Dear design office,

We build small robot arms and sell them through dealers to laboratories and system builders. We need our own robot joint actuator module: motor, reduction gearing, position sensing and drive electronics in one closed unit that bolts between two links. We plan 1,500 a year.

The output must give 3.12 N m continuously and 8.01 N m for a moment at stall, with a top speed of 97 rpm unloaded. The total reduction must be 36:1, because our control software is set up for it. Each joint gets 24 V and 41 W continuously, more in short peaks. The output face must carry 300 N radially and 75 N axially. Lost motion at the output should stay under 20 arcmin, and the joint must know its output angle at switch-on without a homing move.

Everything must fit within 50 mm diameter and 45 mm length, and weigh no more than 210 g. Our links exist already. The fixed link takes six M2.5 screws on a 41 mm circle round the output, the moving link six M2.5 on a 25 mm circle. Supply and bus (CAN or RS485) plug in at the rear.

The arms work in dusty rooms with some splashing, so we ask for IP54. The housing may reach 70 °C.

Our dealers do the repairs. They must be able to exchange the motor and electronics with hand tools, without opening the output end.

Parts and labour together should come to no more than 180 dollars. Our workshop machines metal from bar. We will not pay for casting or moulding tools at this volume, and our small gear cutters start at module 0.3 and go up in steps of 0.1.

Kind regards,
Head of product

## Design

**1. What 8 N m asks of each stage**

The stall torque sizes the gearing and the continuous torque sizes the motor. Without losses, 8.01 N m at the output is 8.01 / 36 = 0.22 N m at the rotor. The continuous 3.12 N m is 0.087 N m. At 97 rpm the rotor turns at 97 x 36 = 3,490 rpm. The 300 N at the output face also tilts the output, so its bearing must sit close behind that face.

**2. Reaching 36:1 inside 50 mm**

- A single planetary stage needs a ring with 35 times the sun's teeth. With a 14-tooth sun at module 0.3 that is 147 mm across, so it is out.
- A strain-wave gear has less lost motion, but its flexing gear would have to be bought in. The 180 dollars must also pay for a motor, two encoders and a driver. The 20 arcmin allow planetary gears.
- Two planetary stages in line fit. I split them 9 x 4, not 6 x 6. A 72-tooth output ring at module 0.5 then puts the planets 12 mm from the centre, and each mesh carries 8.01 / (3 x 2 x 0.012) = 111 N. A 6:1 output stage in the same ring has its planets at about 10.8 mm and carries 124 N.

The output stage has 24, 24 and 72 teeth. The input stage has 14, 49 and 112 at module 0.3. At module 0.4 that ring's pitch circle would be 44.8 mm. With its rim and the housing it would pass 50 mm.

**3. The motor whose air gap lies furthest out**

Torque grows with the square of the gap's diameter. At the 50 mm limit, with 2.5 mm of housing each side, 6.5 mm of teeth and coils and 2.5 mm of magnets and yoke, an inner rotor has its gap at 32 mm and an outer rotor at 40 mm. The inner rotor gives 0.64 of the torque. I take a bought frameless outer-rotor set, 40 mm across, rated 0.1 N m at 1.7 A.

- Continuous: with about 92% efficiency (an estimate), 0.1 x 36 x 0.92 = 3.3 N m.
- Stall: 4.54 A gives 0.1 x 4.54 / 1.7 = 0.267 N m, or 8.8 N m at the output if the iron does not saturate. It needs 4.54 x 4.47 ohm = 20 V with cold copper. At 100 °C the resistance is 1.31 times that, and 24 V drives only 4.10 A, or 7.99 N m. The controller must therefore keep the coils cooler, or the motor needs a winding of lower resistance.
- Speed: 0.1 / 1.7 x 366 rad/s = 21.5 V, inside 24 V.

Stall puts 4.54² x 4.47 = 92 W into 8 g of copper, about 30 K a second. A thermistor on a coil therefore lets the controller cut the current back. It lags, though, and at stall its phase may carry no current, so the controller must also limit the stall's time, which is still to be worked out.

**4. Planets on ball bearings, gears in copper alloy**

Plain planet bores would drop the estimated efficiency to 79%, and 0.1 x 36 x 0.79 = 2.8 N m misses the continuous torque. Each output planet gets two 4 x 8 x 2 bearings. They carry 8.01 / (3 x 0.012) = 222 N at stall against a static rating of 280 N for the pair. Each input planet gets one 3 x 8 x 2.5 bearing, with 71 N against 140 N.

Planets are phosphor bronze and ring gears brass. They need no hardening after cutting, which saves cost and avoids distortion in teeth with so little backlash. The suns see the most tooth contacts, so they are case-hardened steel. Root stress in an output planet is 111 / (5 x 0.5 x 0.337) = 132 MPa at stall; hard-drawn bar, which this needs, yields above 250 MPa.

**5. Keeping lost motion under 20 arcmin**

Planet teeth are cut thin by 0.025 mm (output) and 0.05 mm (input), and the planet bearings have 0.008 mm of play. The output stage gives 0.033 / 12 rad = 9.5 arcmin. The input stage gives 0.058 / 9.45 / 4 rad = 5.3 arcmin at the output. That is about 15 before tolerances, so the planet pins' holes are held in position within 0.02 mm.

The output ring gear reacts 0.75 x 8.01 = 6.0 N m. It is pressed into the sleeve by 0.03 mm and keyed by three 2 mm pins, 98 N each.

**6. One bearing row behind the face**

The output runs in one sealed 30 x 37 x 4 bearing, whose middle lies 3.8 mm behind the face. The tilting moment is 300 x 0.0038 = 1.1 N m. A second row would fit, at 44.3 mm overall, but it adds mass and another close seat. Four-point contact lets the single row take the moment.

At 70 °C the aluminium seat grows 37 x 11e-6 x 50 = 0.02 mm more than the ring, and the press is only 0.01 mm. The ring therefore goes in with retaining compound, and the front ring keeps it from coming out.

**7. Planet pins held by the flange alone**

Three 4 mm pins are pressed into the output flange and overhang to the planets. At stall the bending stress is 222 x 2.75 / 6.28 = 97 MPa, easy for hardened steel, which yields above 1,000 MPa. The carrier behind has loose holes for them, so only one piece sets the planets' positions. It keeps the bearing's inner ring on the flange's hub and carries the encoder ring.

**8. A cartridge the dealer can pull**

The rear cap, motor, driver, input ring gear and output encoder's reader form one unit that slides into the sleeve. Six radial M2 screws hold it. Undoing them frees all that is wired, and the output end stays shut. A motor can between rotor and gears holds the grease back from the motor and guides the reader's lead down its outside.

**9. Knowing the angle at switch-on**

An encoder on the rotor alone cannot tell which of 36 turns it is in. A second, absolute one therefore reads a magnet ring on the output carrier. The rotor's own magnet faces a chip in the middle of the driver board. No cable crosses the turning joint. The motor plugs into the board through a pin header, the reader through a six-way flat flex. Supply and bus sockets face outward between the cap's six feet.

**Making 1,500 a year from bar**

- Sleeve, front ring, rear cap and rear cover: 6061-T6, turned, milled or drilled, black anodised. The motor can is left plain.
- Flange, carrier and rotor hub: 7075-T6, turned and milled. The rotor hub's rim and bore are turned in one holding, so that they run true.
- Planets: turned, bored, then hobbed on the bore. Ring gears: turned and broached.
- Sun shaft and rotor shaft: turned, hobbed, case-hardened, ground.
- Input carrier: 42CrMo4, turned, milled, broached. Input pins: 100Cr6, turned, hardened, ground. Magnet holder: brass, turned. Driver: an FR4 board.
- Bought: motor set, bearings, dowel pins, screws, circlips, encoder parts, sockets.

**Building it from both ends**

1. Press key pins and output ring gear into the sleeve.
2. Fit pins, centre bearing and output bearing to the flange. Insert it from the front and screw the front ring down.
3. From the rear add washers, greased planets and carrier, and tighten the three flange screws.
4. Join input carrier and sun shaft, add the input planets, pass the shaft through the centre bearing and clip it.
5. On the bench build the cartridge: cap, bearings, stator, rotor, can, driver, cover. Run it.
6. Lay the seam's bead of soft compound, slide the cartridge in, turning it until the gears mesh, and fit the radial screws.

**Check against the brief**

Two things hold up the release of the model that follows: the brake and the sealing of the two host sockets.

- Diameter 50 mm: met, 45 mm, or 45.2 mm over the radial screw heads.
- Length 45 mm: met without the brake, 40.3 mm from feet to flange.
- Mass 210 g: met without the brake, at about 188 g. That is the pieces and the grease added up, to be weighed.
- 3.12 and 8.01 N m: to be tested; worked out at 3.3 and 8.8 N m, the latter with cold coils. The continuous figure needs a metal link to take the heat.
- 97 rpm: to be tested; 21.5 V of the 24 V.
- 36:1: met, 9 x 4.
- 24 V, 41 W: met, by a limit in the controller. At full current and voltage the motor takes 24 x 1.7 = 40.8 W and the electronics about 3.3 x 0.15 = 0.5 W, together 41.3 W. The controller therefore caps the continuous draw at 41 W, which costs a little speed under load but no torque. The brake's solenoid must live within the same 41 W.
- 300 N and 75 N: to be tested on the single bearing row.
- 20 arcmin: to be tested; about 15 before tolerances.
- Output angle at switch-on: met, by the absolute 14-bit ring on the output carrier.
- Link patterns and rear plugs: met, six M2.5 on 41 mm, six on 25 mm, and both sockets at the rear.
- Bar stock and gear cutters: met, with no castings or mouldings of our own, and modules 0.3 and 0.5.
- IP54: missed at the two host sockets, which are unsealed with 0.15 mm open round each. A tube of the seam's soft compound goes in the box. Whoever plugs the module in packs both sockets round with it, and packs them anew after each unplugging. Whether that keeps splashes out is to be tested. The centre bearing in the output face has rubber seals, because shields leave a gap that splashes can pass. They cost slightly more drag, and the splash test takes in this face too. The rest relies on the output bearing's seals, beads of compound and the close seats of the screw heads.
- 70 °C housing: to be tested. The driver and the rotor's magnet run hotter than the housing.
- Dealer repair: met, six screws; the seam's bead is laid anew and the encoders are calibrated again.
- 180 dollars: not costed; the bought parts' prices and the workshop's hours must still be added up. Bar stock, the bought motor set, standard bearings and unhardened planets and rings serve it.

Still open: tooth wear in the bronze input planets sets the life, which an endurance run must show. Only 0.5 mm of metal, and 0.2 mm at the seat's chamfer, separates the front screws' threads from the bearing seat, whose roundness must be measured with the screws tight. A trade-off I accept: the flange screws rely on locking patches. 
What I do not accept: there is no brake, so a loaded joint turns back without power, and the arm can fall on someone. Disc brakes for the 0.22 N m of stall are thicker than the 4.7 mm of length still free, so a sprung pin, drawn back by a solenoid, must catch the rotor through a friction ring that slips just above that torque. Its price, and whether it fits that length and the 22 g or so left, must be worked out.

design.py (build123d, millimetres) builds the pieces and their assembly, and ends with product, the parts list, where each made piece names the folder of its shop programs. Its other words: bodies: what moves as one, the first standing still; joins: how the copies of a body hold; joints: a tree, each at 0 in the pose drawn; couples: gears, screws, belts and cables; cables: drawn only; order: each copy with the way it comes from, and how far; show: about six seconds of the product at work; part_of: the larger machine; in_place: wound, tied or threaded where it sits; carries: the load of its use; yearly: how many are made in a year; spec: the ratings, loads, sizes and flows of such a product; drives: what moves each axis; tools: tool points with their payload; tolerances: datums, sizes and fits that matter, by piece. Part 1 of 2:

FILE: design.py
"""Planetary joint actuator, 45 mm, 36:1, 24 V: outer-rotor motor, two planetary stages, two encoders and a driver."""
import math

from build123d import *


# ---- Outside
OUTER_D = 45
FOOT_H, FOOT_W, FEET, FOOT_ANGLE = 3.5, 4, 6, 30
RIM_H = 2.8  # the rear cap's edge
SLEEVE_H = 31.7
FRONT_H, FRONT_BORE = 1.8, 35
FLANGE_D, FLANGE_PROUD, FLANGE_EDGE = 33, 0.5, 0.4
FRONT_SCREW_R, MOUNT_R, FRONT_HOLES = 20, 20.5, 6  # screws in line with the feet, M2.5 mounting holes between them
OUTPUT_HOLE_R, OUTPUT_HOLES, OUTPUT_HOLE_ANGLE = 12.5, 6, 30  # M2.5, for the moving link
OUTPUT_ANGLE = 72  # where a planet pin stands
CLIP_ANGLE = 8  # where the circlip's gap points
RADIAL_Z = 9.1
EDGE, LEAD = 0.2, 0.3  # edge break; lead-in

# ---- Fits, on the diameter
PRESS, BEARING_PRESS, SMALL_PRESS, SLIP, BOND = 0.02, 0.01, 0.005, 0.03, 0.05
RING_PRESS, PIN_PRESS, KEY_PLAY = 0.03, 0.025, 0.02
RING_CLOSURE = 0.02  # the output ring gear shrinks by this as it is pressed in, so its teeth are cut that much larger
HUB_BOND = 0.03  # the output bearing is bonded on its aluminium hub, which swells over the pressed pins and grows when hot
GEAR_PLACE = 0.02  # position of the planets' pins to their hub or register, and of the output bearing's seat to the ring gear's
LOOSE = 0.1  # holes that must not locate
END_PLAY = 0.05  # each side of a planet's bearings

# ---- Screws: thread, pitch, tap drill, clearance hole
M2, M2_PITCH, M2_CORE, M2_CLEAR = 2, 0.4, 1.6, 2.2
M25, M25_PITCH, M25_CORE, M25_CLEAR = 2.5, 0.45, 2.05, 2.7
HEAD_RIM = 0.15  # the straight edge of a countersunk head
FRONT_SCREW = dict(d=M2, length=5, head=3.7, key=1.3)
RADIAL_SCREW = dict(d=M2, length=5, head=4, key=1.5)
FLANGE_SCREW = dict(d=M25, length=12, head=4.7, key=1.5)
BOARD_SCREW = dict(d=M2, length=8, head=3.7, key=1.3)
FRONT_SINK, RADIAL_SINK, FLANGE_SINK, BOARD_SINK = (screw["head"] + 2 * HEAD_RIM for screw in (FRONT_SCREW, RADIAL_SCREW, FLANGE_SCREW, BOARD_SCREW))
OUTPUT_HOLE_MOUTH = 2.8
KEEPER_R, KEEPER_POCKET, KEEPER_ANGLE = 8, 4, 90  # two wafer-head screws lap the centre bearing
KEEPER_HEAD, KEEPER_HEAD_H, KEEPER_L, KEEPER_KEY = 3.8, 0.6, 3, 1.3

# ---- Bearings: bore, outside, width; the rings' facing diameters; balls; radial play
# The output bearing has four-point contact and hardly any play, so that its one row takes the link's tilting moment.
MAIN = dict(bore=30, od=37, width=4, inner=32.3, outer=34.9, ball=1.9, balls=24, play=0.004, contact=30)  # 6706 size, sealed
CENTRE = dict(bore=6, od=13, width=5, inner=8.2, outer=11.3, ball=2.2, balls=8, play=0.012)  # 686-2RS
SMALL = dict(bore=3, od=7, width=3, inner=4.3, outer=5.9, ball=1.2, balls=7, play=0.008)  # F683-ZZ
# At stall an output planet loads its two bearings with 222 N (static rating 280 N), an input planet its one with 71 N (140 N).
OUT_BEARING = dict(bore=4, od=8, width=2, inner=5.3, outer=6.7, ball=1.2, balls=7, play=0.008)  # MR84
IN_BEARING = dict(bore=3, od=8, width=2.5, inner=4.8, outer=6.2, ball=1.2, balls=7, play=0.008)  # MR83
ARCH = 0.53  # a four-point groove's two radii, in ball diameters
SMALL_FLANGE_D, SMALL_FLANGE_H = 8.1, 0.8
SHIELD_T, SHIELD_SUNK, SHIELD_GAP, RING_EDGE = 0.2, 0.2, 0.1, 0.1
SEAL_T, SEAL_GROOVE = 0.4, 0.3
SUN_CLIP = dict(groove=5.7, slot=0.8, t=0.7, lug=2.7, back=1.3, hole=1.2, wide=2.4, gap=0.8)  # DIN 471 6 x 0.7
ROTOR_CLIP = dict(groove=2.8, slot=0.5, t=0.4, lug=1.9, back=0.8, hole=1, wide=1.7, gap=0.8)  # DIN 471 3 x 0.4

# ---- Gearing, 9 x 4 = 36
# With ball bearings in the planets the train passes about 92%: 0.1 N m at the rotor gives 3.3 N m at the flange.
PLANETS, PRESSURE_ANGLE = 3, 20
IN_BACKLASH, OUT_BACKLASH = 0.05, 0.025
IN_MODULE, IN_SUN, IN_PLANET, IN_RING, IN_SHIFT = 0.3, 14, 49, 112, 0.3
OUT_MODULE, OUT_SUN, OUT_PLANET, OUT_RING = 0.5, 24, 24, 72
IN_RATIO, OUT_RATIO = 1 + IN_RING / IN_SUN, 1 + OUT_RING / OUT_SUN
IN_ORBIT, OUT_ORBIT = IN_MODULE * (IN_SUN + IN_PLANET) / 2, OUT_MODULE * (OUT_SUN + OUT_PLANET) / 2
IN_PLANET_H, IN_RING_H, OUT_PLANET_H, OUT_RING_H = 3.3, 4.2, 5, 5.1
IN_RING_D, OUT_RING_D = 38, 41  # their seats
RING_SHORTER = 0.05  # the ring gears' tips are cut back, clear of the planets' root fillets
IN_RING_DEEPER = 0.05  # the input ring's flanks run on past the planets' tips, so that their corners clear the rounded root when the carrier runs off centre
PLANET_LIP_D = 7.2  # the shoulder that a planet's bearings are pressed against
IN_LIP_H, OUT_LIP_H = (IN_PLANET_H - IN_BEARING["width"]) / 2, OUT_PLANET_H / 2 - OUT_BEARING["width"]
IN_WASHER_D, IN_WASHER_T, OUT_WASHER_D, OUT_WASHER_T = 4.5, 0.6, 5.5, 0.7  # they touch the inner rings only
OUT_PIN_D, OUT_PIN_L, OUT_PIN_SUNK = OUT_BEARING["bore"], 13.5, 0.3
IN_PIN_D, IN_PIN_STUB, IN_PIN_HEAD, IN_PIN_HEAD_H = IN_BEARING["bore"], 2.5, 4.6, 0.4
RING_KEY_D, RING_KEY_L, RING_KEY_SUNK, RING_KEY_ANGLE, RING_KEYS = 2, 10, 0.1, 45, 3  # half in the sleeve's wall and half in the output ring gear
RING_KEY_CORE, RING_KEY_TIP = 1.5, 0.6  # the drilled end of their holes, whose ledge they stop on
KEY_D, KEY_L = 1.5, 4  # the small pins that key stator, motor can and input ring gear
KEY_HOLE = KEY_D + BOND
IN_KEY_ANGLE, CAN_KEY_R, CAN_KEY_ANGLE = 90, 20.2, 120

# ---- Sleeve and motor can
BORE = 42.2
MAIN_SEAT_H, SHOULDER_D, SHOULDER_H = 3.5, 35.4, 1.4
RELIEF_D, RELIEF_H = 37.8, 0.4  # the output planets' teeth pass under the shoulder
FRONT_HOLE_H, FRONT_TAP_H, MOUNT_TAP_H = 4.4, 3.8, 3.7
CAN_D, CAN_BORE, CAN_MOUTH, CAN_GAP = BORE - SLIP, 40.6, 38.2, 0.3
SPIGOT_D = CAN_BORE - SLIP
PARTITION_T, PARTITION_HOLE = 0.5, 6
WAY_R, WAY_W, WAY_H = 20.75, 5, 2.2  # the encoder lead's way at +x: a flat down the can, and a notch in its skirt

# ---- Output flange and carrier
FLANGE_H, CENTRE_SUNK, CENTRE_LIP_D = 7, 1.5, 11.6
OUTPUT_TAP_H, OUTPUT_HOLE_H, KEEPER_TAP_H, KEEPER_HOLE_H = 4.5, 5.3, 3.6, 4.2
CARRIER_D, CARRIER_BORE, PLATE_T, POCKET_D = 32, 14, 1.8, 14
CODE_RING_D, CODE_RING_BORE, CODE_RING_H, CODE_SEAT_H = 36, 30, 1.5, 1
PIN_VENT_D = 3

# ---- Sun shaft and input carrier
SUN_END_SUNK, SUN_HOLE_D, SUN_HOLE_H, SUN_COLLAR_D = 0.1, 3, 7, 7.6
HEX_AF, HEX_D, HEX_H = 7, 7.9, 1.5
SUN_SEAT_H, REGISTER_D, REGISTER_RELIEF_D, REGISTER_RELIEF_H = 4, 8.5, 8.2, 0.5  # the carrier's seat: the hexagon, and a register above it
IN_HUB_D, IN_LOBE_R, STAGE_GAP = 10.6, 3.2, 0.3

# ---- Frameless motor, 24 slots and 22 poles
STATOR_D, STATOR_BORE, STATOR_H, STATOR_BACK_D, SLOTS = 35, 22, 5, 25, 24
TOOTH_W, SHOE_W, SHOE_T = 1.7, 3.4, 0.6
COIL_W, COIL_IN, COIL_OUT, COIL_END = 3.1, 12.7, 16.7, 1.5
STAR_RING_D, STAR_RING_BORE, STAR_RING_H = 34, 25, 1  # the printed ring under the coils
NTC_R, NTC_ANGLE, NTC_W, NTC_T, NTC_H, NTC_WIRE = 15.7, 165, 1.8, 0.5, 3, 0.15  # the thermistor, on the side of a coil
YOKE_D, YOKE_BORE, YOKE_H, POLES, POLE_W, AIR_GAP = 40, 38, 6.9, 22, 4.2, 0.25
STATOR_KEY_ANGLE = 90
HUB_WEB, HUB_RIM_H, HUB_RIM_BORE, HUB_BOSS_D, HUB_NOSE_D, HUB_NOSE_H, HUB_BORE = 0.8, 1.4, 36, 7, 4.2, 0.4, 3.5
HUB_HOLE_D, HUB_HOLE_R, HUB_HOLES = 7, 11.5, 6
ROTOR_SHIM_D, ROTOR_SHIM_T, STUB_D, STUB_H, CLIP_EDGE = 4.5, 0.2, 2.5, 1.5, 0.4
HOLDER_D, MAGNET_D, MAGNET_H = 7.6, 6, 1.5

# ---- Rear cap
CAP_BORE, TROUGH_D, SPIGOT_H, CEILING_Z, FLOOR_T = 37, 35, 4.6, 6.8, 1
HAT_D, HAT_BORE, HAT_Z, HAT_T = 23.6, 19.6, 11.1, 1  # the raised middle, which carries the stator
SEAT_BORE, TUBE_D, TUBE_H = 19, 10, 4.6  # the stator's seat; the rotor bearings' tube
FOOT_HOLE_R, FOOT_TAP_H, FOOT_HOLE_H = 20.5, 4, 4.8  # M2, for mounting by the rear
BOSS_D, BOSS_FILLET = 4.6, 1.6
WINDOW_L, WINDOW_W, WINDOW_FILLET = 17, 2.8, 1  # for the phase socket, at -x
LEAD_SLOT_R, CUTTER_R = 15.5, 1.5  # for the encoder lead, at +x; corners that the end mill leaves

# ---- Driver, sockets and leads
BOARD_D, BOARD_T, Z_BOARD = 35, 1.2, 3.4
BOARD_SCREW_R, BOARD_SCREW_ANGLES = 14.8, (30, 135, 255)  # uneven, so that board and cover fit one way only
LEAD_NOTCH_R, LEAD_NOTCH_W, NOTCH_FILLET = 16.2, 5, 0.6
# The host's sockets: the way that the mouth faces, and the middle of the footprint along and across it; body
POWER = dict(angle=60, along=11.7, across=0, width=7.95, back=3.4, front=2.2, wing=2, height=2)  # Pico-Lock 2.0, 2 ways
BUS = dict(angle=300, along=12.7, across=0.6, width=9.75, back=2.8, front=1.3, wing=2, height=2)  # Pico-Lock 1.5, 4 ways
SOCKET_WALL, SOCKET_SIDE, SOCKET_BACK = 0.25, 0.9, 0.7
# The motor's pin header and its socket, at -x: two pins for each phase, and one at each end for the thermistor
PHASE_R, PHASE_WAYS, PHASE_PITCH, PHASE_SOCKET_H, PHASE_PIN, PHASE_PIN_L = 14.3, 8, 2, 2.8, 0.5, 2.4
# The output encoder's flat flex lead and its flip-lock socket, at +x
SENSE_R, SENSE_L, SENSE_W, SENSE_H, SENSE_WAYS, SENSE_PITCH = 15.1, 3.3, 5, 1, 6, 0.5
FLEX_T, FLEX_W, FLEX_BEND, FLEX_DROP_R, FLEX_FOLD = 0.12, 3.5, 0.45, 17.1, 3.2
TAIL_L, TAIL_T, TAIL_IN = 3, 0.3, 2  # its stiffened end
READER_W, READER_H, READER_T, CHIP_W, CHIP_T, SENSE_GAP = 7, 3.2, 0.6, 3, 0.9, 0.8
READER_R = CODE_RING_D / 2 + SENSE_GAP + CHIP_T

# ---- Rear cover
COVER_D, COVER_BORE, COVER_FLOOR, COVER_GAP, COVER_EDGE = CAP_BORE - BOND, 35.3, 0.7, 0.1, 0.5
COVER_ROOM_D, COVER_PAD_D, COVER_PAD_ANGLE, BOARD_GAP = 19.2, 24.8, 15, 0.15  # only three pads round the screws touch the board
COVER_LOBES = ((-12, 15), (98, 120), (150, 240))  # rooms for the encoder lead, the gate driver's parts and the bridge's
SOCKET_PLAY, CHANNEL_L, BAY_BACK, BAY_SIDE = 0.15, 8, 2, 0.8  # the cover closes round each socket, and opens in a bay for its plug

# ---- Heights above the floor
Z_SEAM = FOOT_H + RIM_H
Z_FRONT = Z_SEAM + SLEEVE_H
Z_FACE = Z_FRONT + FRONT_H + FLANGE_PROUD
Z_MAIN = Z_FRONT - MAIN_SEAT_H
Z_FLANGE = Z_FACE - FLANGE_H
Z_CENTRE = Z_FACE - CENTRE_SUNK - CENTRE["width"]
Z_SHOULDER = Z_MAIN - SHOULDER_H
Z_OUT_RING = Z_SHOULDER - OUT_RING_H
Z_OUT_BEARING = Z_FLANGE - OUT_WASHER_T - END_PLAY - 2 * OUT_BEARING["width"]
Z_OUT_PLANET = Z_OUT_BEARING - OUT_LIP_H
Z_OUT_PIN = Z_FACE - OUT_PIN_SUNK - OUT_PIN_L
Z_RING_KEY = Z_FRONT - RING_KEY_SUNK - RING_KEY_L
Z_CARRIER = Z_OUT_BEARING - END_PLAY - OUT_WASHER_T - PLATE_T
Z_IN_CARRIER = Z_CARRIER - STAGE_GAP - PLATE_T
Z_SUN = Z_OUT_RING - SUN_SEAT_H
Z_IN_BEARING = Z_IN_CARRIER - IN_WASHER_T - END_PLAY - IN_BEARING["width"]
Z_IN_PLANET = Z_IN_BEARING - IN_LIP_H
Z_IN_PIN = Z_IN_BEARING - IN_PIN_HEAD_H
Z_IN_RING = Z_IN_CARRIER + STAGE_GAP - IN_RING_H  # it stands higher than the pinion, and meets the planets first
Z_PARTITION = Z_IN_RING - PARTITION_T
Z_SPIGOT = Z_SEAM + SPIGOT_H
Z_FLOOR = CEILING_Z + FLOOR_T
Z_STATOR = Z_SPIGOT + 0.5  # the rotor clears the spigot
Z_LOW_BEARING = HAT_Z - SMALL_FLANGE_H
Z_HUB = HAT_Z + TUBE_H + SMALL_FLANGE_H
Z_ROTOR_CLIP = Z_LOW_BEARING - ROTOR_SHIM_T - ROTOR_CLIP["t"]
Z_ROTOR_SHAFT = Z_LOW_BEARING - ROTOR_SHIM_T - ROTOR_CLIP["slot"] - CLIP_EDGE - STUB_H
Z_HOLDER = Z_ROTOR_SHAFT - END_PLAY - MAGNET_H
Z_READER = Z_OUT_RING - CAN_GAP - READER_H
Z_STAR_RING = Z_STATOR - COIL_END - STAR_RING_H
Z_BOSS = Z_BOARD + BOARD_T
Z_COVER = COVER_GAP  # the feet stand clear of it

# ---- Lengths that follow from the heights
MAIN_PROUD = MAIN["width"] - MAIN_SEAT_H  # the bearing stands out of the sleeve and pilots the front ring
FLANGE_HUB_H = Z_MAIN + MAIN["width"] - Z_FLANGE
CARRIER_H, POST_H = Z_MAIN - Z_CARRIER, Z_FLANGE - Z_CARRIER
SUN_H, SUN_JOURNAL_Z = Z_FACE - SUN_END_SUNK - Z_SUN, Z_CENTRE - Z_SUN
IN_CARRIER_H, REGISTER_BORE_H = Z_OUT_RING - Z_IN_CARRIER, SUN_SEAT_H - HEX_H + EDGE
IN_PIN_SHOULDER = Z_IN_CARRIER - Z_IN_PIN
CAN_H, SKIRT_H, CAN_FLOOR = Z_OUT_RING - CAN_GAP - Z_SEAM, Z_PARTITION - Z_SEAM, Z_IN_RING - Z_SEAM
COVER_H, COVER_PAD_H = Z_BOSS - COVER_GAP - Z_COVER, Z_BOARD - Z_COVER
PIN_FLOOR = Z_OUT_PIN - END_PLAY - Z_CARRIER
CAP_H = Z_STATOR + STATOR_H
HUB_H = Z_STATOR + YOKE_H + HUB_WEB - Z_HUB
ROTOR_SEAT_Z = Z_HUB - Z_ROTOR_SHAFT
PINION_Z, ROTOR_SHAFT_H = ROTOR_SEAT_Z + HUB_H, Z_IN_CARRIER - EDGE - Z_ROTOR_SHAFT
HOLDER_H = MAGNET_H + END_PLAY + STUB_H

UP = (Align.CENTER, Align.CENTER, Align.MIN)
DOWN = (Align.CENTER, Align.CENTER, Align.MAX)
OUTWARD = (Align.MIN, Align.CENTER)
FLIP = Rot(X=180)


def polar(r, angle):
    return r * math.cos(math.radians(angle)), r * math.sin(math.radians(angle))


def spaced(count, start=0):
    return [start + k * 360 / count for k in range(count)]


def rims(builder, *places):
    """The circular edges at each (diameter, height)."""
    circles = builder.edges().filter_by(GeomType.CIRCLE)
    return [e for e in circles for d, z in places if abs(2 * e.radius - d) < 1e-4 and abs(e.arc_center.Z - z) < 1e-4]


def tip_diameter(module, teeth, shift=0):
    return module * (teeth + 2 + 2 * shift)


def tooth_flanks(module, teeth, shift=0, thin=0, ring=False, first=0, shorter=0, deeper=0):
    """For each involute tooth: rising flank, middle of the tip, falling flank, middle of the next gap.
    With ring, the teeth are the gaps of an internal gear. The bottom clearance of 0.25 modules is rounded."""
    alpha = math.radians(PRESSURE_ANGLE)
    pitch_r = module * teeth / 2
    base_r = pitch_r * math.cos(alpha)
    low, high = pitch_r + module * (shift - 1) + shorter, pitch_r + module * (shift + 1) + deeper
    tip, root = (high + module / 4, low) if ring else (high, low - module / 4)
    thick = module * (math.pi / 2 + 2 * shift * math.tan(alpha)) - thin

    def half_angle(r):
        roll = math.acos(min(base_r / r, 1))
        return math.degrees(thick / (2 * pitch_r) + math.tan(alpha) - alpha - math.tan(roll) + roll)

    radii = [low + (high - low) * k / 4 for k in range(5)]
    return [([polar(r, a - half_angle(r)) for r in radii], polar(tip, a), [polar(r, a + half_angle(r)) for r in radii[::-1]], polar(root, a + 180 / teeth))
            for a in spaced(teeth, first)]


def gear_sketch(flanks):
    with BuildSketch() as outline:
        with BuildLine():
            for (rise, tip, fall, root), following in zip(flanks, flanks[1:] + flanks[:1]):
                Spline(*rise)
                ThreePointArc(rise[-1], tip, fall[0])
                Spline(*fall)
                ThreePointArc(fall[-1], root, following[0][0])
        make_face()
    return outline.sketch


# Each ring has a tooth on +x.
OUT_RING_GAPS = tooth_flanks(OUT_MODULE, OUT_RING, RING_CLOSURE / 2 / OUT_MODULE, ring=True, first=180 / OUT_RING, shorter=RING_SHORTER)
IN_RING_GAPS = tooth_flanks(IN_MODULE, IN_RING, -IN_SHIFT, ring=True, first=180 / IN_RING, shorter=RING_SHORTER, deeper=IN_RING_DEEPER)


# ======== Housing
def make_sleeve():
    seat_d, can_bore_h, ring_seat_h = MAIN["od"] - BEARING_PRESS, Z_OUT_RING - Z_SEAM, Z_SHOULDER - Z_SEAM
    with BuildPart() as sleeve:
        Cylinder(OUTER_D / 2, SLEEVE_H, align=UP)
        for d, depth in ((BORE, can_bore_h), (OUT_RING_D, ring_seat_h), (RELIEF_D, ring_seat_h + RELIEF_H)):
            Cylinder(d / 2, depth, align=UP, mode=Mode.SUBTRACT)
        with Locations((0, 0, SLEEVE_H)):
            CounterBoreHole(SHOULDER_D / 2, seat_d / 2, MAIN_SEAT_H)
        chamfer(rims(sleeve, (OUTER_D, 0), (OUTER_D, SLEEVE_H)), EDGE)
        chamfer(rims(sleeve, (BORE, 0), (OUT_RING_D, can_bore_h), (seat_d, SLEEVE_H)), LEAD)
        with Locations((0, 0, SLEEVE_H)):
            with PolarLocations(FRONT_SCREW_R, FRONT_HOLES, FOOT_ANGLE):
                CounterBoreHole(M2_CORE / 2, M2 / 2, FRONT_TAP_H, FRONT_HOLE_H)
            with PolarLocations(MOUNT_R, FRONT_HOLES):
                CounterBoreHole(M25_CORE / 2, M25 / 2, MOUNT_TAP_H, FRONT_HOLE_H)
            with PolarLocations(OUT_RING_D / 2, RING_KEYS, RING_KEY_ANGLE):
                CounterBoreHole(RING_KEY_CORE / 2, RING_KEY_D / 2, Z_FRONT - Z_RING_KEY, Z_FRONT - Z_RING_KEY + RING_KEY_TIP)
                CounterSinkHole(RING_KEY_CORE / 2, RING_KEY_D / 2 + EDGE, RING_KEY_D, 90)
        with Locations(*radial_places(RADIAL_Z - Z_SEAM)):
            CounterSinkHole(M2_CLEAR / 2, RADIAL_SINK / 2, OUTER_D - BORE, 90)
    return sleeve.part


def radial_places(z):
    """On the wall above each foot, with z pointing outward."""
    return [Location(Plane((*polar(OUTER_D / 2, a), z), x_dir=(0, 0, 1), z_dir=(*polar(1, a), 0))) for a in spaced(FEET, FOOT_ANGLE)]


def make_front_ring():
    pilot_d = MAIN["od"] + SLIP
    with BuildPart() as ring:
        Cylinder(OUTER_D / 2, FRONT_H, align=UP)
        Hole(FRONT_BORE / 2)
        Cylinder(pilot_d / 2, MAIN_PROUD, align=UP, mode=Mode.SUBTRACT)
        chamfer(rims(ring, (OUTER_D, 0), (OUTER_D, FRONT_H), (FRONT_BORE, FRONT_H), (pilot_d, 0)), EDGE)
        with Locations((0, 0, FRONT_H)):
            with PolarLocations(FRONT_SCREW_R, FRONT_HOLES, FOOT_ANGLE):
                CounterSinkHole(M2_CLEAR / 2, FRONT_SINK / 2, counter_sink_angle=90)
            with PolarLocations(MOUNT_R, FRONT_HOLES):
                Hole(M25_CLEAR / 2)
    return ring.part


def recess_sketch():
    """The driver's room in the rear cap, round its three bosses."""
    with BuildSketch() as recess:
        Circle(CAP_BORE / 2)
        for angle in BOARD_SCREW_ANGLES:
            with PolarLocations(BOARD_SCREW_R, 1, angle):
                Circle(BOSS_D / 2, mode=Mode.SUBTRACT)
                Rectangle(BOSS_D, BOSS_D, align=OUTWARD, mode=Mode.SUBTRACT)
        at_wall = [v for v in recess.vertices() if abs(math.hypot(v.X, v.Y) - CAP_BORE / 2) < 1e-4 and abs(v.Y) > 1e-4]
        fillet(at_wall, BOSS_FILLET)
    return recess.sketch


def make_rear_cap():
    seat_d, tube_bore, tube_top = STATOR_BORE - BOND, SMALL["od"] - SMALL_PRESS, HAT_Z + TUBE_H
    recess = recess_sketch()
    with BuildPart() as cap:
        with BuildSketch(Plane.XZ):
            Polygon((CAP_BORE / 2, 0), (OUTER_D / 2, 0), (OUTER_D / 2, Z_SEAM), (SPIGOT_D / 2, Z_SEAM), (SPIGOT_D / 2, Z_SPIGOT),
                    (TROUGH_D / 2, Z_SPIGOT), (TROUGH_D / 2, Z_FLOOR), (HAT_D / 2, Z_FLOOR), (HAT_D / 2, Z_STATOR), (seat_d / 2, Z_STATOR),
                    (seat_d / 2, CAP_H), (SEAT_BORE / 2, CAP_H), (SEAT_BORE / 2, HAT_Z + HAT_T), (TUBE_D / 2, HAT_Z + HAT_T), (TUBE_D / 2, tube_top),
                    (tube_bore / 2, tube_top), (tube_bore / 2, HAT_Z), (HAT_BORE / 2, HAT_Z), (HAT_BORE / 2, Z_BOSS), (CAP_BORE / 2, Z_BOSS), align=None)
        revolve(axis=Axis.Z)
        chamfer(rims(cap, (OUTER_D, Z_SEAM)), EDGE)
        chamfer(rims(cap, (CAP_BORE, 0), (SPIGOT_D, Z_SPIGOT), (seat_d, CAP_H), (tube_bore, tube_top), (tube_bore, HAT_Z)), LEAD)
        extrude(recess, CEILING_Z, dir=(0, 0, 1), mode=Mode.SUBTRACT)
        with BuildSketch():  # all but the feet is cut back
            Circle(OUTER_D)
            with PolarLocations(CAP_BORE / 2 - FOOT_W, FEET, FOOT_ANGLE):
                Rectangle(3 * FOOT_W, FOOT_W, align=OUTWARD, mode=Mode.SUBTRACT)
        extrude(amount=FOOT_H, mode=Mode.SUBTRACT)
        with Locations(Plane.XY.rotated((180, 0, 0))):
            with PolarLocations(FOOT_HOLE_R, FEET, FOOT_ANGLE):
                CounterBoreHole(M2_CORE / 2, M2 / 2, FOOT_TAP_H, FOOT_HOLE_H)
        with Locations(*[polar(BOARD_SCREW_R, a) for a in BOARD_SCREW_ANGLES]):
            Cylinder(M2 / 2, Z_FLOOR, align=UP, mode=Mode.SUBTRACT)
        with Locations(*radial_places(RADIAL_Z)):
            Cylinder(M2 / 2, (OUTER_D - TROUGH_D) / 2 + 1, align=DOWN, mode=Mode.SUBTRACT)
        with BuildSketch(Plane.XY.offset(CEILING_Z)):  # the phase socket reaches through this window
            with Locations((-PHASE_R, 0)):
                RectangleRounded(WINDOW_W, WINDOW_L, WINDOW_FILLET)
        extrude(amount=FLOOR_T, mode=Mode.SUBTRACT)
        with BuildSketch(Plane.XY.offset(Z_SEAM)):  # the encoder lead's way into the driver's room, and the groove of the can's key
            with Locations((LEAD_SLOT_R, 0)):
                RectangleRounded(2 * WAY_W, WAY_W, CUTTER_R, align=OUTWARD)
            with PolarLocations(CAN_KEY_R, 1, CAN_KEY_ANGLE):
                Circle(KEY_HOLE / 2)
                Rectangle(KEY_D, KEY_HOLE, align=OUTWARD)
        extrude(amount=SPIGOT_H, mode=Mode.SUBTRACT)
        with BuildSketch(Plane.XY.offset(Z_STATOR)):  # the stator key's groove
            with PolarLocations(STATOR_BORE / 2, 1, STATOR_KEY_ANGLE):
                Circle(KEY_HOLE / 2)
        extrude(amount=STATOR_H, mode=Mode.SUBTRACT)
    return cap.part


def make_motor_can():
    """Stands on the cap's spigot, where the radial screws hold it, and carries the input ring gear and the encoder's reader: all that is wired
    goes into the sleeve as one cartridge. Its partition keeps the grease from the motor, and its wall the encoder lead from the rotor."""
    seat_top, reader_z = CAN_FLOOR + IN_RING_H, Z_READER - Z_SEAM
    with BuildPart() as can:
        with BuildSketch(Plane.XZ):
            Polygon((CAN_BORE / 2, 0), (CAN_D / 2, 0), (CAN_D / 2, CAN_H), (CAN_MOUTH / 2, CAN_H), (CAN_MOUTH / 2, seat_top + LEAD), (IN_RING_D / 2, seat_top),
                    (IN_RING_D / 2, CAN_FLOOR), (PARTITION_HOLE / 2, CAN_FLOOR), (PARTITION_HOLE / 2, SKIRT_H), (CAN_BORE / 2, SKIRT_H), align=None)
        revolve(axis=Axis.Z)
        chamfer(rims(can, (CAN_D, CAN_H), (CAN_MOUTH, CAN_H), (CAN_BORE, 0)), LEAD)
        for r, z in ((WAY_R, 0), (READER_R, reader_z)):  # the flat that the lead is stuck to, and the reader's seat
            with Locations((r, 0, z)):
                Box(WAY_W, CAN_D, CAN_H, align=(*OUTWARD, Align.MIN), mode=Mode.SUBTRACT)
        with Locations((0, 0, reader_z)):  # the window that takes the reader's chip
            Box(CAN_D, CHIP_W + LOOSE, READER_H, align=(*OUTWARD, Align.MIN), mode=Mode.SUBTRACT)
        with PolarLocations(IN_RING_D / 2, 1, IN_KEY_ANGLE):
            with Locations((0, 0, CAN_FLOOR)):
                Cylinder(KEY_HOLE / 2, CAN_H, align=UP, mode=Mode.SUBTRACT)
        for angle, width, height in ((0, WAY_W, WAY_H), (CAN_KEY_ANGLE, KEY_HOLE, KEY_L + LEAD)):
            with PolarLocations(TROUGH_D / 2, 1, angle):
                Box(WAY_W, width, height, align=(*OUTWARD, Align.MIN), mode=Mode.SUBTRACT)
        with Locations(*radial_places(RADIAL_Z - Z_SEAM)):
            Hole(M2_CLEAR / 2, OUTER_D - CAN_BORE)
    return can.part


def lobe_sketch(start, end):
    """A room in the cover from one angle to another, out to the board's edge, with the end mill's corners."""
    with BuildSketch() as lobe:
        reach = BOARD_D / 2 - CUTTER_R
        with BuildLine():
            Polyline(polar(reach, start), (0, 0), polar(reach, end))
            CenterArc((0, 0), reach, start, end - start)
        make_face()
        offset(amount=CUTTER_R)
    return lobe.sketch


BETWEEN_PADS = [(a + COVER_PAD_ANGLE, b - COVER_PAD_ANGLE) for a, b in zip(BOARD_SCREW_ANGLES, [*BOARD_SCREW_ANGLES[1:], BOARD_SCREW_ANGLES[0] + 360])]


def make_rear_cover():
    """Shuts the driver in, inside the ring of feet. Its lip is a close spigot in the cap, and its three pads press the board on the cap's bosses."""
    relief_z = COVER_PAD_H - BOARD_GAP
    rooms = [(lobe_sketch(*angles), z) for lobes, z in ((COVER_LOBES, COVER_FLOOR), (BETWEEN_PADS, relief_z)) for angles in lobes]
    with BuildPart() as cover:
        Cylinder(COVER_D / 2, COVER_H, align=UP)
        for d, z in ((COVER_BORE, COVER_PAD_H), (COVER_PAD_D, relief_z), (COVER_ROOM_D, COVER_FLOOR)):
            with Locations((0, 0, z)):
                Cylinder(d / 2, COVER_H, align=UP, mode=Mode.SUBTRACT)
        chamfer(rims(cover, (COVER_D, 0)), COVER_EDGE)
        chamfer(rims(cover, (COVER_D, COVER_H)), LEAD)
        for room, z in rooms:
            extrude(room.moved(Pos(Z=z)), COVER_H, dir=(0, 0, 1), mode=Mode.SUBTRACT)
        for size in (POWER, BUS):
            bay = Rot(Z=size["angle"]) * Pos(size["along"] + size["front"] - BAY_BACK, size["across"])
            with BuildSketch(Plane.XY.offset(COVER_PAD_H - size["height"] - SOCKET_PLAY)):
                with Locations(bay * Pos(BAY_BACK, 0)):
                    RectangleRounded(CHANNEL_L, size["width"] + 2 * SOCKET_PLAY, CUTTER_R, align=(Align.MAX, Align.CENTER))
            extrude(amount=COVER_H, mode=Mode.SUBTRACT)
            with BuildSketch():
                with Locations(bay):
                    RectangleRounded(size["width"], size["width"] + 2 * BAY_SIDE, CUTTER_R, align=OUTWARD)
            extrude(amount=COVER_PAD_H, mode=Mode.SUBTRACT)
        with Locations(*[Location(polar(BOARD_SCREW_R, a)) * FLIP for a in BOARD_SCREW_ANGLES]):
            CounterSinkHole(M2_CLEAR / 2, BOARD_SINK / 2, COVER_H, 90)
    return cover.part


# ======== Output stage
def make_output_flange():
    hub_d, seat_d = MAIN["bore"] - HUB_BOND, CENTRE["od"] - BEARING_PRESS
    with BuildPart() as flange:
        Cylinder(hub_d / 2, FLANGE_HUB_H, align=UP)
        with Locations((0, 0, FLANGE_H)):
            Cylinder(FLANGE_D / 2, FLANGE_H - FLANGE_HUB_H, align=DOWN)
            CounterBoreHole(CENTRE_LIP_D / 2, seat_d / 2, CENTRE_SUNK + CENTRE["width"])
        chamfer(rims(flange, (FLANGE_D, FLANGE_H)), FLANGE_EDGE)
        chamfer(rims(flange, (hub_d, 0), (seat_d, FLANGE_H)), LEAD)
        with Locations((0, 0, FLANGE_H)):
            with PolarLocations(OUT_ORBIT, PLANETS):
                CounterSinkHole((OUT_PIN_D - PIN_PRESS) / 2, OUT_PIN_D / 2 + EDGE / 2, counter_sink_angle=90)
            with PolarLocations(OUT_ORBIT, PLANETS, 180 / PLANETS):
                CounterSinkHole(M25_CLEAR / 2, FLANGE_SINK / 2, counter_sink_angle=90)
            with PolarLocations(OUTPUT_HOLE_R, OUTPUT_HOLES, OUTPUT_HOLE_ANGLE):
                CounterBoreHole(M25_CORE / 2, M25 / 2, OUTPUT_TAP_H, OUTPUT_HOLE_H)
                CounterSinkHole(M25_CORE / 2, OUTPUT_HOLE_MOUTH / 2, OUTPUT_TAP_H, 90)
            with PolarLocations(KEEPER_R, 2, KEEPER_ANGLE):
                Cylinder(KEEPER_POCKET / 2, CENTRE_SUNK, align=DOWN, mode=Mode.SUBTRACT)
                CounterBoreHole(M2_CORE / 2, M2 / 2, CENTRE_SUNK + KEEPER_TAP_H, CENTRE_SUNK + KEEPER_HOLE_H)
    return flange.part


def make_output_carrier():
    """Back plate with three posts; their lips pilot on the flange's hub and keep the output bearing's inner ring on it.
    The pins stand in the flange alone: their holes here are loose, and end in a floor that keeps them from the input carrier."""
    seat_d, pilot_d = CODE_RING_BORE - BOND, MAIN["bore"] + SLIP
    with BuildPart() as carrier:
        Cylinder(seat_d / 2, CODE_SEAT_H, align=UP)
        with Locations((0, 0, CARRIER_H)):
            Cylinder(CARRIER_D / 2, CARRIER_H - CODE_SEAT_H, align=DOWN)
            CounterBoreHole(CARRIER_BORE / 2, pilot_d / 2, CARRIER_H - POST_H)
        chamfer(rims(carrier, (seat_d, 0), (pilot_d, CARRIER_H)), LEAD)
        with BuildSketch(Plane.XY.offset(PLATE_T)):
            with PolarLocations(OUT_ORBIT, PLANETS):
                Circle(POCKET_D / 2)
        extrude(amount=CARRIER_H, mode=Mode.SUBTRACT)
        with Locations((0, 0, PLATE_T)):
            with PolarLocations(OUT_ORBIT, PLANETS):
                CounterBoreHole(PIN_VENT_D / 2, (OUT_PIN_D + LOOSE) / 2, PLATE_T - PIN_FLOOR, PLATE_T)
                CounterSinkHole(PIN_VENT_D / 2, OUT_PIN_D / 2 + EDGE, PLATE_T, 90)
        with PolarLocations(OUT_ORBIT, PLANETS, 180 / PLANETS):
            Hole(M25 / 2)
    return carrier.part


def planet_gear(flanks, height, bearing, lip_h):
    teeth, seat_d = gear_sketch(flanks), bearing["od"] - BEARING_PRESS
    with BuildPart() as planet:
        extrude(teeth, height)
        with Locations((0, 0, height)):
            CounterBoreHole(PLANET_LIP_D / 2, seat_d / 2, height - lip_h)
        chamfer(rims(planet, (seat_d, height)), LEAD)
    return planet.part


def make_output_planet():
    return planet_gear(tooth_flanks(OUT_MODULE, OUT_PLANET, thin=OUT_BACKLASH), OUT_PLANET_H, OUT_BEARING, OUT_LIP_H)


def ring_gear(gaps, height, seat_d, fit, key_d, key_angles):
    """Seated against a shoulder, and keyed by pins that lie half in its rim."""
    teeth = gear_sketch(gaps)
    with BuildPart() as ring:
        Cylinder((seat_d + fit) / 2, height, align=UP)
        chamfer(ring.edges().filter_by(GeomType.CIRCLE), LEAD)
        with Locations(*[polar(seat_d / 2, a) for a in key_angles]):
            Hole((key_d + KEY_PLAY) / 2)
        extrude(teeth, height, mode=Mode.SUBTRACT)
    return ring.part


def make_output_ring_gear():
    return ring_gear(OUT_RING_GAPS, OUT_RING_H, OUT_RING_D, RING_PRESS, RING_KEY_D, spaced(RING_KEYS, RING_KEY_ANGLE))


def make_sun_shaft():
    """The register is ground with the journal, and centres the input carrier; the hexagon keys it, with play so that it does not pull it off centre."""
    teeth = gear_sketch(tooth_flanks(OUT_MODULE, OUT_SUN))
    journal_d, register_d = CENTRE["bore"] + SMALL_PRESS, REGISTER_D + PRESS
    with BuildPart() as shaft:
        Cylinder(HEX_D / 2, HEX_H, align=UP)
        chamfer(rims(shaft, (HEX_D, 0)), LEAD)
        with BuildSketch():
            RegularPolygon((HEX_AF - LOOSE) / 2, 6, major_radius=False)
        extrude(amount=HEX_H, mode=Mode.INTERSECT)
        extrude(teeth.moved(Pos(Z=SUN_SEAT_H)), OUT_RING_H)
        with Locations((0, 0, HEX_H)):
            Cylinder(register_d / 2, SUN_SEAT_H - HEX_H, align=UP)
            Cylinder(SUN_COLLAR_D / 2, SUN_JOURNAL_Z - HEX_H, align=UP)
            Cylinder(journal_d / 2, SUN_H - HEX_H, align=UP)
        chamfer(rims(shaft, (register_d, HEX_H), (journal_d, SUN_H)), EDGE)
        with BuildSketch(Plane.XZ):  # grinding reliefs and circlip groove
            with Locations((REGISTER_RELIEF_D / 2, SUN_SEAT_H - REGISTER_RELIEF_H)):
                Rectangle(1, REGISTER_RELIEF_H, align=Align.MIN)
            with Locations(*[(SUN_CLIP["groove"] / 2, SUN_JOURNAL_Z + z) for z in (0, CENTRE["width"])]):
                Rectangle(1, SUN_CLIP["slot"], align=Align.MIN)
        revolve(axis=Axis.Z, mode=Mode.SUBTRACT)
        with Locations((0, 0, SUN_H)):
            CounterSinkHole(SUN_HOLE_D / 2, SUN_HOLE_D / 2 + EDGE / 2, SUN_HOLE_H, 90)
    return shaft.part


# ======== Input stage
def make_input_carrier():
    with BuildPart() as carrier:
        Cylinder(IN_HUB_D / 2, IN_CARRIER_H, align=UP)
        with BuildSketch():
            RegularPolygon(IN_ORBIT, PLANETS)
            offset(amount=IN_LOBE_R)
        extrude(amount=PLATE_T)
        with Locations((0, 0, IN_CARRIER_H)):
            Hole(REGISTER_D / 2, REGISTER_BORE_H)
        chamfer(rims(carrier, (REGISTER_D, IN_CARRIER_H)), LEAD)
        with BuildSketch():
            RegularPolygon(HEX_AF / 2, 6, major_radius=False)
        extrude(amount=IN_CARRIER_H, mode=Mode.SUBTRACT)
        with PolarLocations(IN_ORBIT, PLANETS):
            Hole(IN_PIN_STUB / 2)
    return carrier.part


def make_input_pin():
    stub_d, length = IN_PIN_STUB + PRESS, IN_PIN_SHOULDER + PLATE_T
    with BuildPart() as pin:
        Cylinder(IN_PIN_HEAD / 2, IN_PIN_HEAD_H, align=UP)
        Cylinder(IN_PIN_D / 2, IN_PIN_SHOULDER, align=UP)
        Cylinder(stub_d / 2, length, align=UP)
        chamfer(rims(pin, (stub_d, length)), LEAD)
    return pin.part


def make_input_planet():
    return planet_gear(tooth_flanks(IN_MODULE, IN_PLANET, -IN_SHIFT, IN_BACKLASH), IN_PLANET_H, IN_BEARING, IN_LIP_H)


def make_input_ring_gear():
    """Bonded, since a press fit would swell the can's thin wall."""
    return ring_gear(IN_RING_GAPS, IN_RING_H, IN_RING_D, -SLIP, KEY_D, [IN_KEY_ANGLE])


# ======== Rotor
def make_rotor_shaft():
    """The hub's seat is knurled, and stays under the pinion's root so that the hob runs out."""
    teeth = gear_sketch(tooth_flanks(IN_MODULE, IN_SUN, IN_SHIFT))
    stub_d, seat_d = STUB_D + PRESS, HUB_BORE + PRESS
    with BuildPart() as shaft:
        Cylinder(stub_d / 2, STUB_H, align=UP)
        with Locations((0, 0, PINION_Z)):
            Cylinder(SMALL["bore"] / 2, PINION_Z - STUB_H, align=DOWN)
            Cylinder(seat_d / 2, HUB_H, align=DOWN)
        chamfer(rims(shaft, (stub_d, 0), (seat_d, ROTOR_SEAT_Z)), EDGE)
        extrude(teeth.moved(Pos(Z=PINION_Z)), ROTOR_SHAFT_H - PINION_Z)
        with BuildSketch(Plane.XZ):  # circlip groove and grinding relief
            with Locations(*[(ROTOR_CLIP["groove"] / 2, z) for z in (STUB_H + CLIP_EDGE, ROTOR_SEAT_Z - ROTOR_CLIP["slot"])]):
                Rectangle(1, ROTOR_CLIP["slot"], align=Align.MIN)
        revolve(axis=Axis.Z, mode=Mode.SUBTRACT)
    return shaft.part


def make_rotor_hub():
    rim_d, web_z = YOKE_BORE - BOND, HUB_H - HUB_WEB
    with BuildPart() as hub:
        with BuildSketch(Plane.XZ):
            Polygon((HUB_BORE / 2, 0), (HUB_NOSE_D / 2, 0), (HUB_NOSE_D / 2, HUB_NOSE_H), (HUB_BOSS_D / 2, HUB_NOSE_H), (HUB_BOSS_D / 2, web_z),
                    (HUB_RIM_BORE / 2, web_z), (HUB_RIM_BORE / 2, web_z - HUB_RIM_H), (rim_d / 2, web_z - HUB_RIM_H), (rim_d / 2, web_z),
                    (YOKE_D / 2, web_z), (YOKE_D / 2, HUB_H), (HUB_BORE / 2, HUB_H), align=None)
        revolve(axis=Axis.Z)
        chamfer(rims(hub, (rim_d, web_z - HUB_RIM_H)), LEAD)
        chamfer(rims(hub, (YOKE_D, HUB_H), (HUB_BORE, HUB_H)), EDGE)
        with PolarLocations(HUB_HOLE_R, HUB_HOLES):
            Hole(HUB_HOLE_D / 2)
    return hub.part


def make_magnet_holder():
    with BuildPart() as holder:
        Cylinder(HOLDER_D / 2, HOLDER_H, align=UP)
        Hole(STUB_D / 2)
        Cylinder((MAGNET_D + BOND) / 2, MAGNET_H, align=UP, mode=Mode.SUBTRACT)
        chamfer(rims(holder, (HOLDER_D, HOLDER_H), (STUB_D, HOLDER_H), (MAGNET_D + BOND, 0)), EDGE)
    return holder.part


# ======== Driver
def make_driver_board():
    with BuildPart() as board:
        with BuildSketch():
            Circle(BOARD_D / 2)
            with Locations((LEAD_NOTCH_R, 0)):
                RectangleRounded(LEAD_NOTCH_W, LEAD_NOTCH_W, NOTCH_FILLET, align=OUTWARD, mode=Mode.SUBTRACT)
            with Locations(*[polar(BOARD_SCREW_R, a) for a in BOARD_SCREW_ANGLES]):
                Circle(M2_CLEAR / 2, mode=Mode.SUBTRACT)
        extrude(amount=BOARD_T)
    return board.part

# ======== Bought parts
def make_stator_core():
    with BuildPart() as core:
        with BuildSketch():
            Circle(STATOR_BACK_D / 2)
            with PolarLocations(STATOR_BORE / 2, SLOTS):
                Rectangle((STATOR_D - STATOR_BORE) / 2, TOOTH_W, align=OUTWARD)
            with PolarLocations(STATOR_D / 2 - SHOE_T, SLOTS):
                Rectangle(2 * SHOE_T, SHOE_W, align=OUTWARD)
            Circle(STATOR_D / 2, mode=Mode.INTERSECT)
            Circle(STATOR_BORE / 2, mode=Mode.SUBTRACT)
            with PolarLocations(STATOR_BORE / 2, 1, STATOR_KEY_ANGLE):
                Circle(KEY_HOLE / 2, mode=Mode.SUBTRACT)
        extrude(amount=STATOR_H)
    return core.part


def make_stator_winding():
    """A coil on each tooth, and beneath them the printed ring that joins them in star and leads phases and thermistor to the plug."""
    with BuildPart() as winding:
        with BuildSketch(Plane.YZ.offset(COIL_IN)):
            with Locations((0, STATOR_H / 2)):
                RectangleRounded(COIL_W, STATOR_H + 2 * COIL_END, 1.2)
                Rectangle(TOOTH_W, STATOR_H, mode=Mode.SUBTRACT)
        coil = extrude(amount=COIL_OUT - COIL_IN, mode=Mode.PRIVATE)
        with BuildSketch(Plane.XY.offset(-COIL_END - STAR_RING_H)):
            Circle(STAR_RING_D / 2)
            Circle(STAR_RING_BORE / 2, mode=Mode.SUBTRACT)
        extrude(amount=STAR_RING_H + LEAD)
        with PolarLocations(0, SLOTS):
            add(coil)
    return winding.part


def make_magnet_ring():
    """The rotor's steel yoke with its magnets."""
    with BuildPart() as ring:
        with BuildSketch():
            with PolarLocations(STATOR_D / 2, POLES):
                Rectangle((YOKE_D - STATOR_D) / 2 - 0.5, POLE_W, align=OUTWARD)
            Circle(STATOR_D / 2 + AIR_GAP, mode=Mode.SUBTRACT)
        extrude(amount=STATOR_H)
        with BuildSketch():
            Circle(YOKE_D / 2)
            Circle(YOKE_BORE / 2, mode=Mode.SUBTRACT)
        extrude(amount=YOKE_H)
    return ring.part


def groove_sketch(size, outer):
    """A raceway about the ball's centre: one arc, or for four-point contact an arch of two."""
    radius = size["ball"] / 2 + size["play"] / 4
    with BuildSketch() as groove:
        if "contact" in size:
            for side, mode in ((1, Mode.ADD), (-1, Mode.INTERSECT)):
                with Locations(polar(ARCH * size["ball"] - radius, 180 * outer + side * size["contact"])):
                    Circle(ARCH * size["ball"], mode=mode)
        else:
            Circle(radius)
    return groove.sketch


def seal_heights(size):
    return SHIELD_SUNK, size["width"] - SHIELD_SUNK - SEAL_T


def bearing_ring(size, outer, shields=False, seals=False, flange=False):
    inside, outside = (size["outer"], size["od"]) if outer else (size["bore"], size["inner"])
    groove = groove_sketch(size, outer)
    with BuildPart() as ring:
        with BuildSketch(Plane.XZ) as section:
            with Locations((inside / 2, 0)):
                Rectangle((outside - inside) / 2, size["width"], align=Align.MIN)
            chamfer(section.vertices().group_by(Axis.X)[-1 if outer else 0], RING_EDGE)
            with Locations(((size["inner"] + size["outer"]) / 4, size["width"] / 2)):
                add(groove, mode=Mode.SUBTRACT)
            if shields:
                with Locations(*[(size["inner"] / 2 + SHIELD_GAP, z) for z in (SHIELD_SUNK, size["width"] - SHIELD_SUNK - SHIELD_T)]):
                    Rectangle((size["outer"] - size["inner"]) / 2, SHIELD_T, align=Align.MIN)
            if seals:
                with Locations(*[(inside / 2, z) for z in seal_heights(size)]):
                    Rectangle(SEAL_GROOVE, SEAL_T, align=Align.MIN, mode=Mode.SUBTRACT)
            if flange:
                with Locations((inside / 2, 0)):
                    Rectangle((SMALL_FLANGE_D - inside) / 2, SMALL_FLANGE_H, align=Align.MIN)
        revolve(axis=Axis.Z)
    return ring.part


def bearing_balls(size):
    orbit = (size["inner"] + size["outer"]) / 4
    with BuildPart() as balls:
        with BuildSketch(Plane.XZ):  # the cage
            with Locations((orbit, size["width"] / 2)):
                Rectangle(0.3 * size["ball"], 0.4 * size["ball"])
        revolve(axis=Axis.Z)
        with Locations((0, 0, size["width"] / 2)):
            with PolarLocations(orbit, size["balls"], 180 / size["balls"]):
                Sphere(size["ball"] / 2)
    return balls.part


def flat_ring(bore, outside, thickness):
    with BuildPart() as ring:
        Cylinder(outside / 2, thickness, align=UP)
        Hole(bore / 2)
    return ring.part


def bead(wall_d, chamfer_d, side):
    """Jointing compound between a wall and the lead-in that faces it, which opens outward (side 1) or inward (side -1). It stays soft, so the joint comes apart."""
    with BuildPart() as ring:
        with BuildSketch(Plane.XZ):
            Polygon((wall_d / 2, 0), (chamfer_d / 2 + side * LEAD, 0), (chamfer_d / 2, LEAD), (wall_d / 2, LEAD), align=None)
        revolve(axis=Axis.Z)
    return ring.part


def dowel(d, length):
    with BuildPart() as pin:
        Cylinder(d / 2, length, align=UP)
        chamfer(pin.edges().filter_by(GeomType.CIRCLE), EDGE)
    return pin.part


def circlip(groove, slot, t, lug, back, hole, wide, gap):
    """Sprung into its groove, with the gap at -y."""
    inner, across = groove / 2, (gap + wide) / 2
    with BuildPart() as ring:
        with BuildSketch() as flat:
            with Locations((0, 0.2 * back)):
                Circle(inner + 0.8 * back)
            with Locations((-across, -0.6 * inner), (across, -0.6 * inner)):
                Rectangle(wide, inner + lug, align=(Align.CENTER, Align.MAX))
            Circle(inner + lug, mode=Mode.INTERSECT)
            Circle(inner, mode=Mode.SUBTRACT)
            Rectangle(gap, inner + 2 * lug, align=(Align.CENTER, Align.MAX), mode=Mode.SUBTRACT)
            fillet(flat.vertices().filter_by(lambda v: math.hypot(v.X, v.Y) > inner + lug / 2), 0.2 * wide)
            down = math.sqrt((inner + lug - hole) ** 2 - across**2)
            with Locations((-across, -down), (across, -down)):
                Circle(hole / 2, mode=Mode.SUBTRACT)
        extrude(amount=t)
    return ring.part


def countersunk_screw(d, length, head, key):
    with BuildPart() as screw:
        with BuildSketch(Plane.XZ):
            Polygon((0, 0), (0, -length), (d / 2 - EDGE, -length), (d / 2, EDGE - length), (d / 2, -HEAD_RIM - (head - d) / 2), (head / 2, -HEAD_RIM), (head / 2, 0), align=None)
        revolve(axis=Axis.Z)
        with BuildSketch():
            RegularPolygon(key / 2, 6, major_radius=False)
        extrude(amount=-0.45 * d, mode=Mode.SUBTRACT)
    return screw.part


def headed_screw(length, head, head_h, key):
    """M2, with a hexagon socket."""
    with BuildPart() as screw:
        Cylinder(head / 2, head_h, align=UP)
        Cylinder(M2 / 2, length, align=DOWN)
        chamfer(rims(screw, (head, head_h), (M2, -length)), EDGE)
        with BuildSketch(Plane.XY.offset(head_h)):
            RegularPolygon(key / 2, 6, major_radius=False)
        extrude(amount=-0.9, mode=Mode.SUBTRACT)
    return screw.part


def make_encoder_reader():
    with BuildPart() as reader:
        Box(READER_T, READER_W, READER_H, align=(Align.MIN, Align.CENTER, Align.MIN))
        with Locations((0, 0, READER_H / 2)):
            Box(CHIP_T, CHIP_W, CHIP_W, align=(Align.MAX, Align.CENTER, Align.CENTER))
    return reader.part


def make_thermistor():
    with BuildPart() as film:
        with Locations((NTC_R, COIL_W / 2, STATOR_H / 2)):
            Box(NTC_W, NTC_T, NTC_H, align=(Align.CENTER, Align.MIN, Align.CENTER))
    return film.part


def make_phase_plug():
    """Hangs under the stator's printed ring; the driver plugs onto it as it goes into the cap."""
    with BuildPart() as header:
        Box(PHASE_PITCH, PHASE_WAYS * PHASE_PITCH, Z_STAR_RING - Z_BOSS - PHASE_SOCKET_H, align=UP)
        with GridLocations(0, PHASE_PITCH, 1, PHASE_WAYS):
            Cylinder(PHASE_PIN / 2, PHASE_PIN_L, align=DOWN)
        chamfer(rims(header, (PHASE_PIN, -PHASE_PIN_L)), EDGE / 2)
    return header.part


def make_phase_socket():
    with BuildPart() as strip:
        Box(PHASE_PITCH, PHASE_WAYS * PHASE_PITCH, PHASE_SOCKET_H, align=DOWN)
        with GridLocations(0, PHASE_PITCH, 1, PHASE_WAYS):
            CounterSinkHole((PHASE_PIN - PRESS) / 2, PHASE_PIN / 2 + LEAD, PHASE_PIN_L + EDGE, 90)
    return strip.part


def make_encoder_socket():
    """Its mouth is at the origin, and faces +x."""
    with BuildPart() as body:
        Box(SENSE_L, SENSE_W, SENSE_H, align=(Align.MAX, Align.CENTER, Align.CENTER))
        Box(TAIL_IN, FLEX_W, TAIL_T - PRESS, align=(Align.MAX, Align.CENTER, Align.CENTER), mode=Mode.SUBTRACT)
    return body.part


def make_encoder_plug():
    with BuildPart() as tail:
        with Locations((-TAIL_IN, 0)):
            Box(TAIL_L, FLEX_W, TAIL_T, align=(*OUTWARD, Align.CENTER))
    return tail.part


def socket(size):
    """Hangs under the board, its mouth toward +x between two wings; one corner of the mouth is filled as a key."""
    depth = size["back"] + size["front"]
    with BuildPart() as body:
        with BuildSketch():
            with Locations((-size["back"], 0)):
                Rectangle(depth + size["wing"], size["width"], align=OUTWARD)
            with Locations((size["front"], 0)):
                Rectangle(size["wing"], size["width"] - 2 * SOCKET_SIDE, align=OUTWARD, mode=Mode.SUBTRACT)
        extrude(amount=-size["height"])
        with BuildSketch(Plane.YZ.offset(SOCKET_BACK - size["back"])) as mouth:
            with Locations((0, -size["height"] / 2)):
                Rectangle(size["width"] - 2 * SOCKET_SIDE, size["height"] - 2 * SOCKET_WALL)
            chamfer(mouth.vertices().sort_by(Axis((0, 0, 0), (1, 1, 0)))[0], 2 * SOCKET_WALL)
        extrude(amount=depth, mode=Mode.SUBTRACT)
    return body.part


def at(z, r=0, angle=0, spin=0):
    return Location((*polar(r, angle), z), (0, 0, spin))


def socket_place(size):
    return Rot(Z=size["angle"]) * Pos(size["along"], size["across"], Z_BOARD)


def planet_spin(angle, planet, ring):
    """How a planet stands when it has rolled to that angle from +x, where a gap of it faces the ring."""
    return angle * (1 - ring / planet) + 180 / planet


# Where the gears stand when the output stands at OUTPUT_ANGLE
SUN_ANGLE = OUTPUT_ANGLE * OUT_RATIO
ROTOR_ANGLE = SUN_ANGLE * IN_RATIO + 180 / IN_SUN  # an odd planet turns a tooth to the pinion
OUT_ANGLES, IN_ANGLES = spaced(PLANETS, OUTPUT_ANGLE), spaced(PLANETS, SUN_ANGLE)

if __name__ == "__main__":
    output_planet, input_planet, input_pin = make_output_planet(), make_input_planet(), make_input_pin()
    output_pin, key_pin, small_key = dowel(OUT_PIN_D, OUT_PIN_L), dowel(RING_KEY_D + SMALL_PRESS, RING_KEY_L), dowel(KEY_D, KEY_L)
    output_washer, input_washer = flat_ring(OUT_PIN_D + BOND, OUT_WASHER_D, OUT_WASHER_T), flat_ring(IN_PIN_D + BOND, IN_WASHER_D, IN_WASHER_T)
    front_screw, radial_screw, flange_screw, board_screw = (countersunk_screw(**size) for size in (FRONT_SCREW, RADIAL_SCREW, FLANGE_SCREW, BOARD_SCREW))
    keeper = headed_screw(KEEPER_L, KEEPER_HEAD, KEEPER_HEAD_H, KEEPER_KEY)
    out_outer, out_inner, out_balls = bearing_ring(OUT_BEARING, True), bearing_ring(OUT_BEARING, False), bearing_balls(OUT_BEARING)
    in_outer, in_inner, in_balls = bearing_ring(IN_BEARING, True), bearing_ring(IN_BEARING, False), bearing_balls(IN_BEARING)
    out_places = [at(Z_OUT_BEARING + z, OUT_ORBIT, a) for z in (0, OUT_BEARING["width"]) for a in OUT_ANGLES]
    in_places = [at(Z_IN_BEARING, IN_ORBIT, a) for a in IN_ANGLES]
    output_seal, centre_seal = (flat_ring(size["inner"] + SHIELD_GAP, size["outer"] + 2 * SEAL_GROOVE, SEAL_T) for size in (MAIN, CENTRE))
    small_outer, small_inner, small_balls = bearing_ring(SMALL, True, shields=True, flange=True), bearing_ring(SMALL, False), bearing_balls(SMALL)
    small_places = [at(Z_LOW_BEARING), at(Z_HUB) * FLIP]
    assembly = Compound(children=[
        at(Z_SEAM) * make_sleeve(),  # Sleeve-1
        at(Z_FRONT) * make_front_ring(),  # Front ring-1
        at(0) * make_rear_cap(),  # Rear cap-1
        *[at(Z_FRONT + FRONT_H, FRONT_SCREW_R, a, a) * front_screw for a in spaced(FRONT_HOLES, FOOT_ANGLE)],  # Front screw
        *[place * radial_screw for place in radial_places(RADIAL_Z)],  # Radial screw
        *[at(Z_RING_KEY, OUT_RING_D / 2, a) * key_pin for a in spaced(RING_KEYS, RING_KEY_ANGLE)],  # Key pin
        at(Z_OUT_RING) * make_output_ring_gear(),  # Output ring gear-1
        at(Z_SEAM) * make_motor_can(),  # Motor can-1
        at(Z_SEAM) * bead(CAN_D, BORE, 1),  # Seam seal-1
        at(Z_IN_RING) * make_input_ring_gear(),  # Input ring gear-1
        at(Z_SEAM, CAN_KEY_R, CAN_KEY_ANGLE) * small_key,  # Can key-1
        at(Z_IN_RING, IN_RING_D / 2, IN_KEY_ANGLE) * small_key,  # Can key-2
        at(Z_MAIN) * bearing_ring(MAIN, True, seals=True),  # Output bearing outer ring-1
        at(Z_MAIN) * bearing_ring(MAIN, False),  # Output bearing inner ring-1
        at(Z_MAIN) * bearing_balls(MAIN),  # Output bearing balls-1
        *[at(Z_MAIN + z) * output_seal for z in seal_heights(MAIN)],  # Output bearing seal
        at(Z_FLANGE, spin=OUTPUT_ANGLE) * make_output_flange(),  # Output flange-1
        at(Z_CARRIER, spin=OUTPUT_ANGLE) * make_output_carrier(),  # Output carrier-1
        *[at(Z_FACE, OUT_ORBIT, a + 180 / PLANETS) * flange_screw for a in OUT_ANGLES],  # Flange screw
        *[at(Z_OUT_PIN, OUT_ORBIT, a) * output_pin for a in OUT_ANGLES],  # Output pin
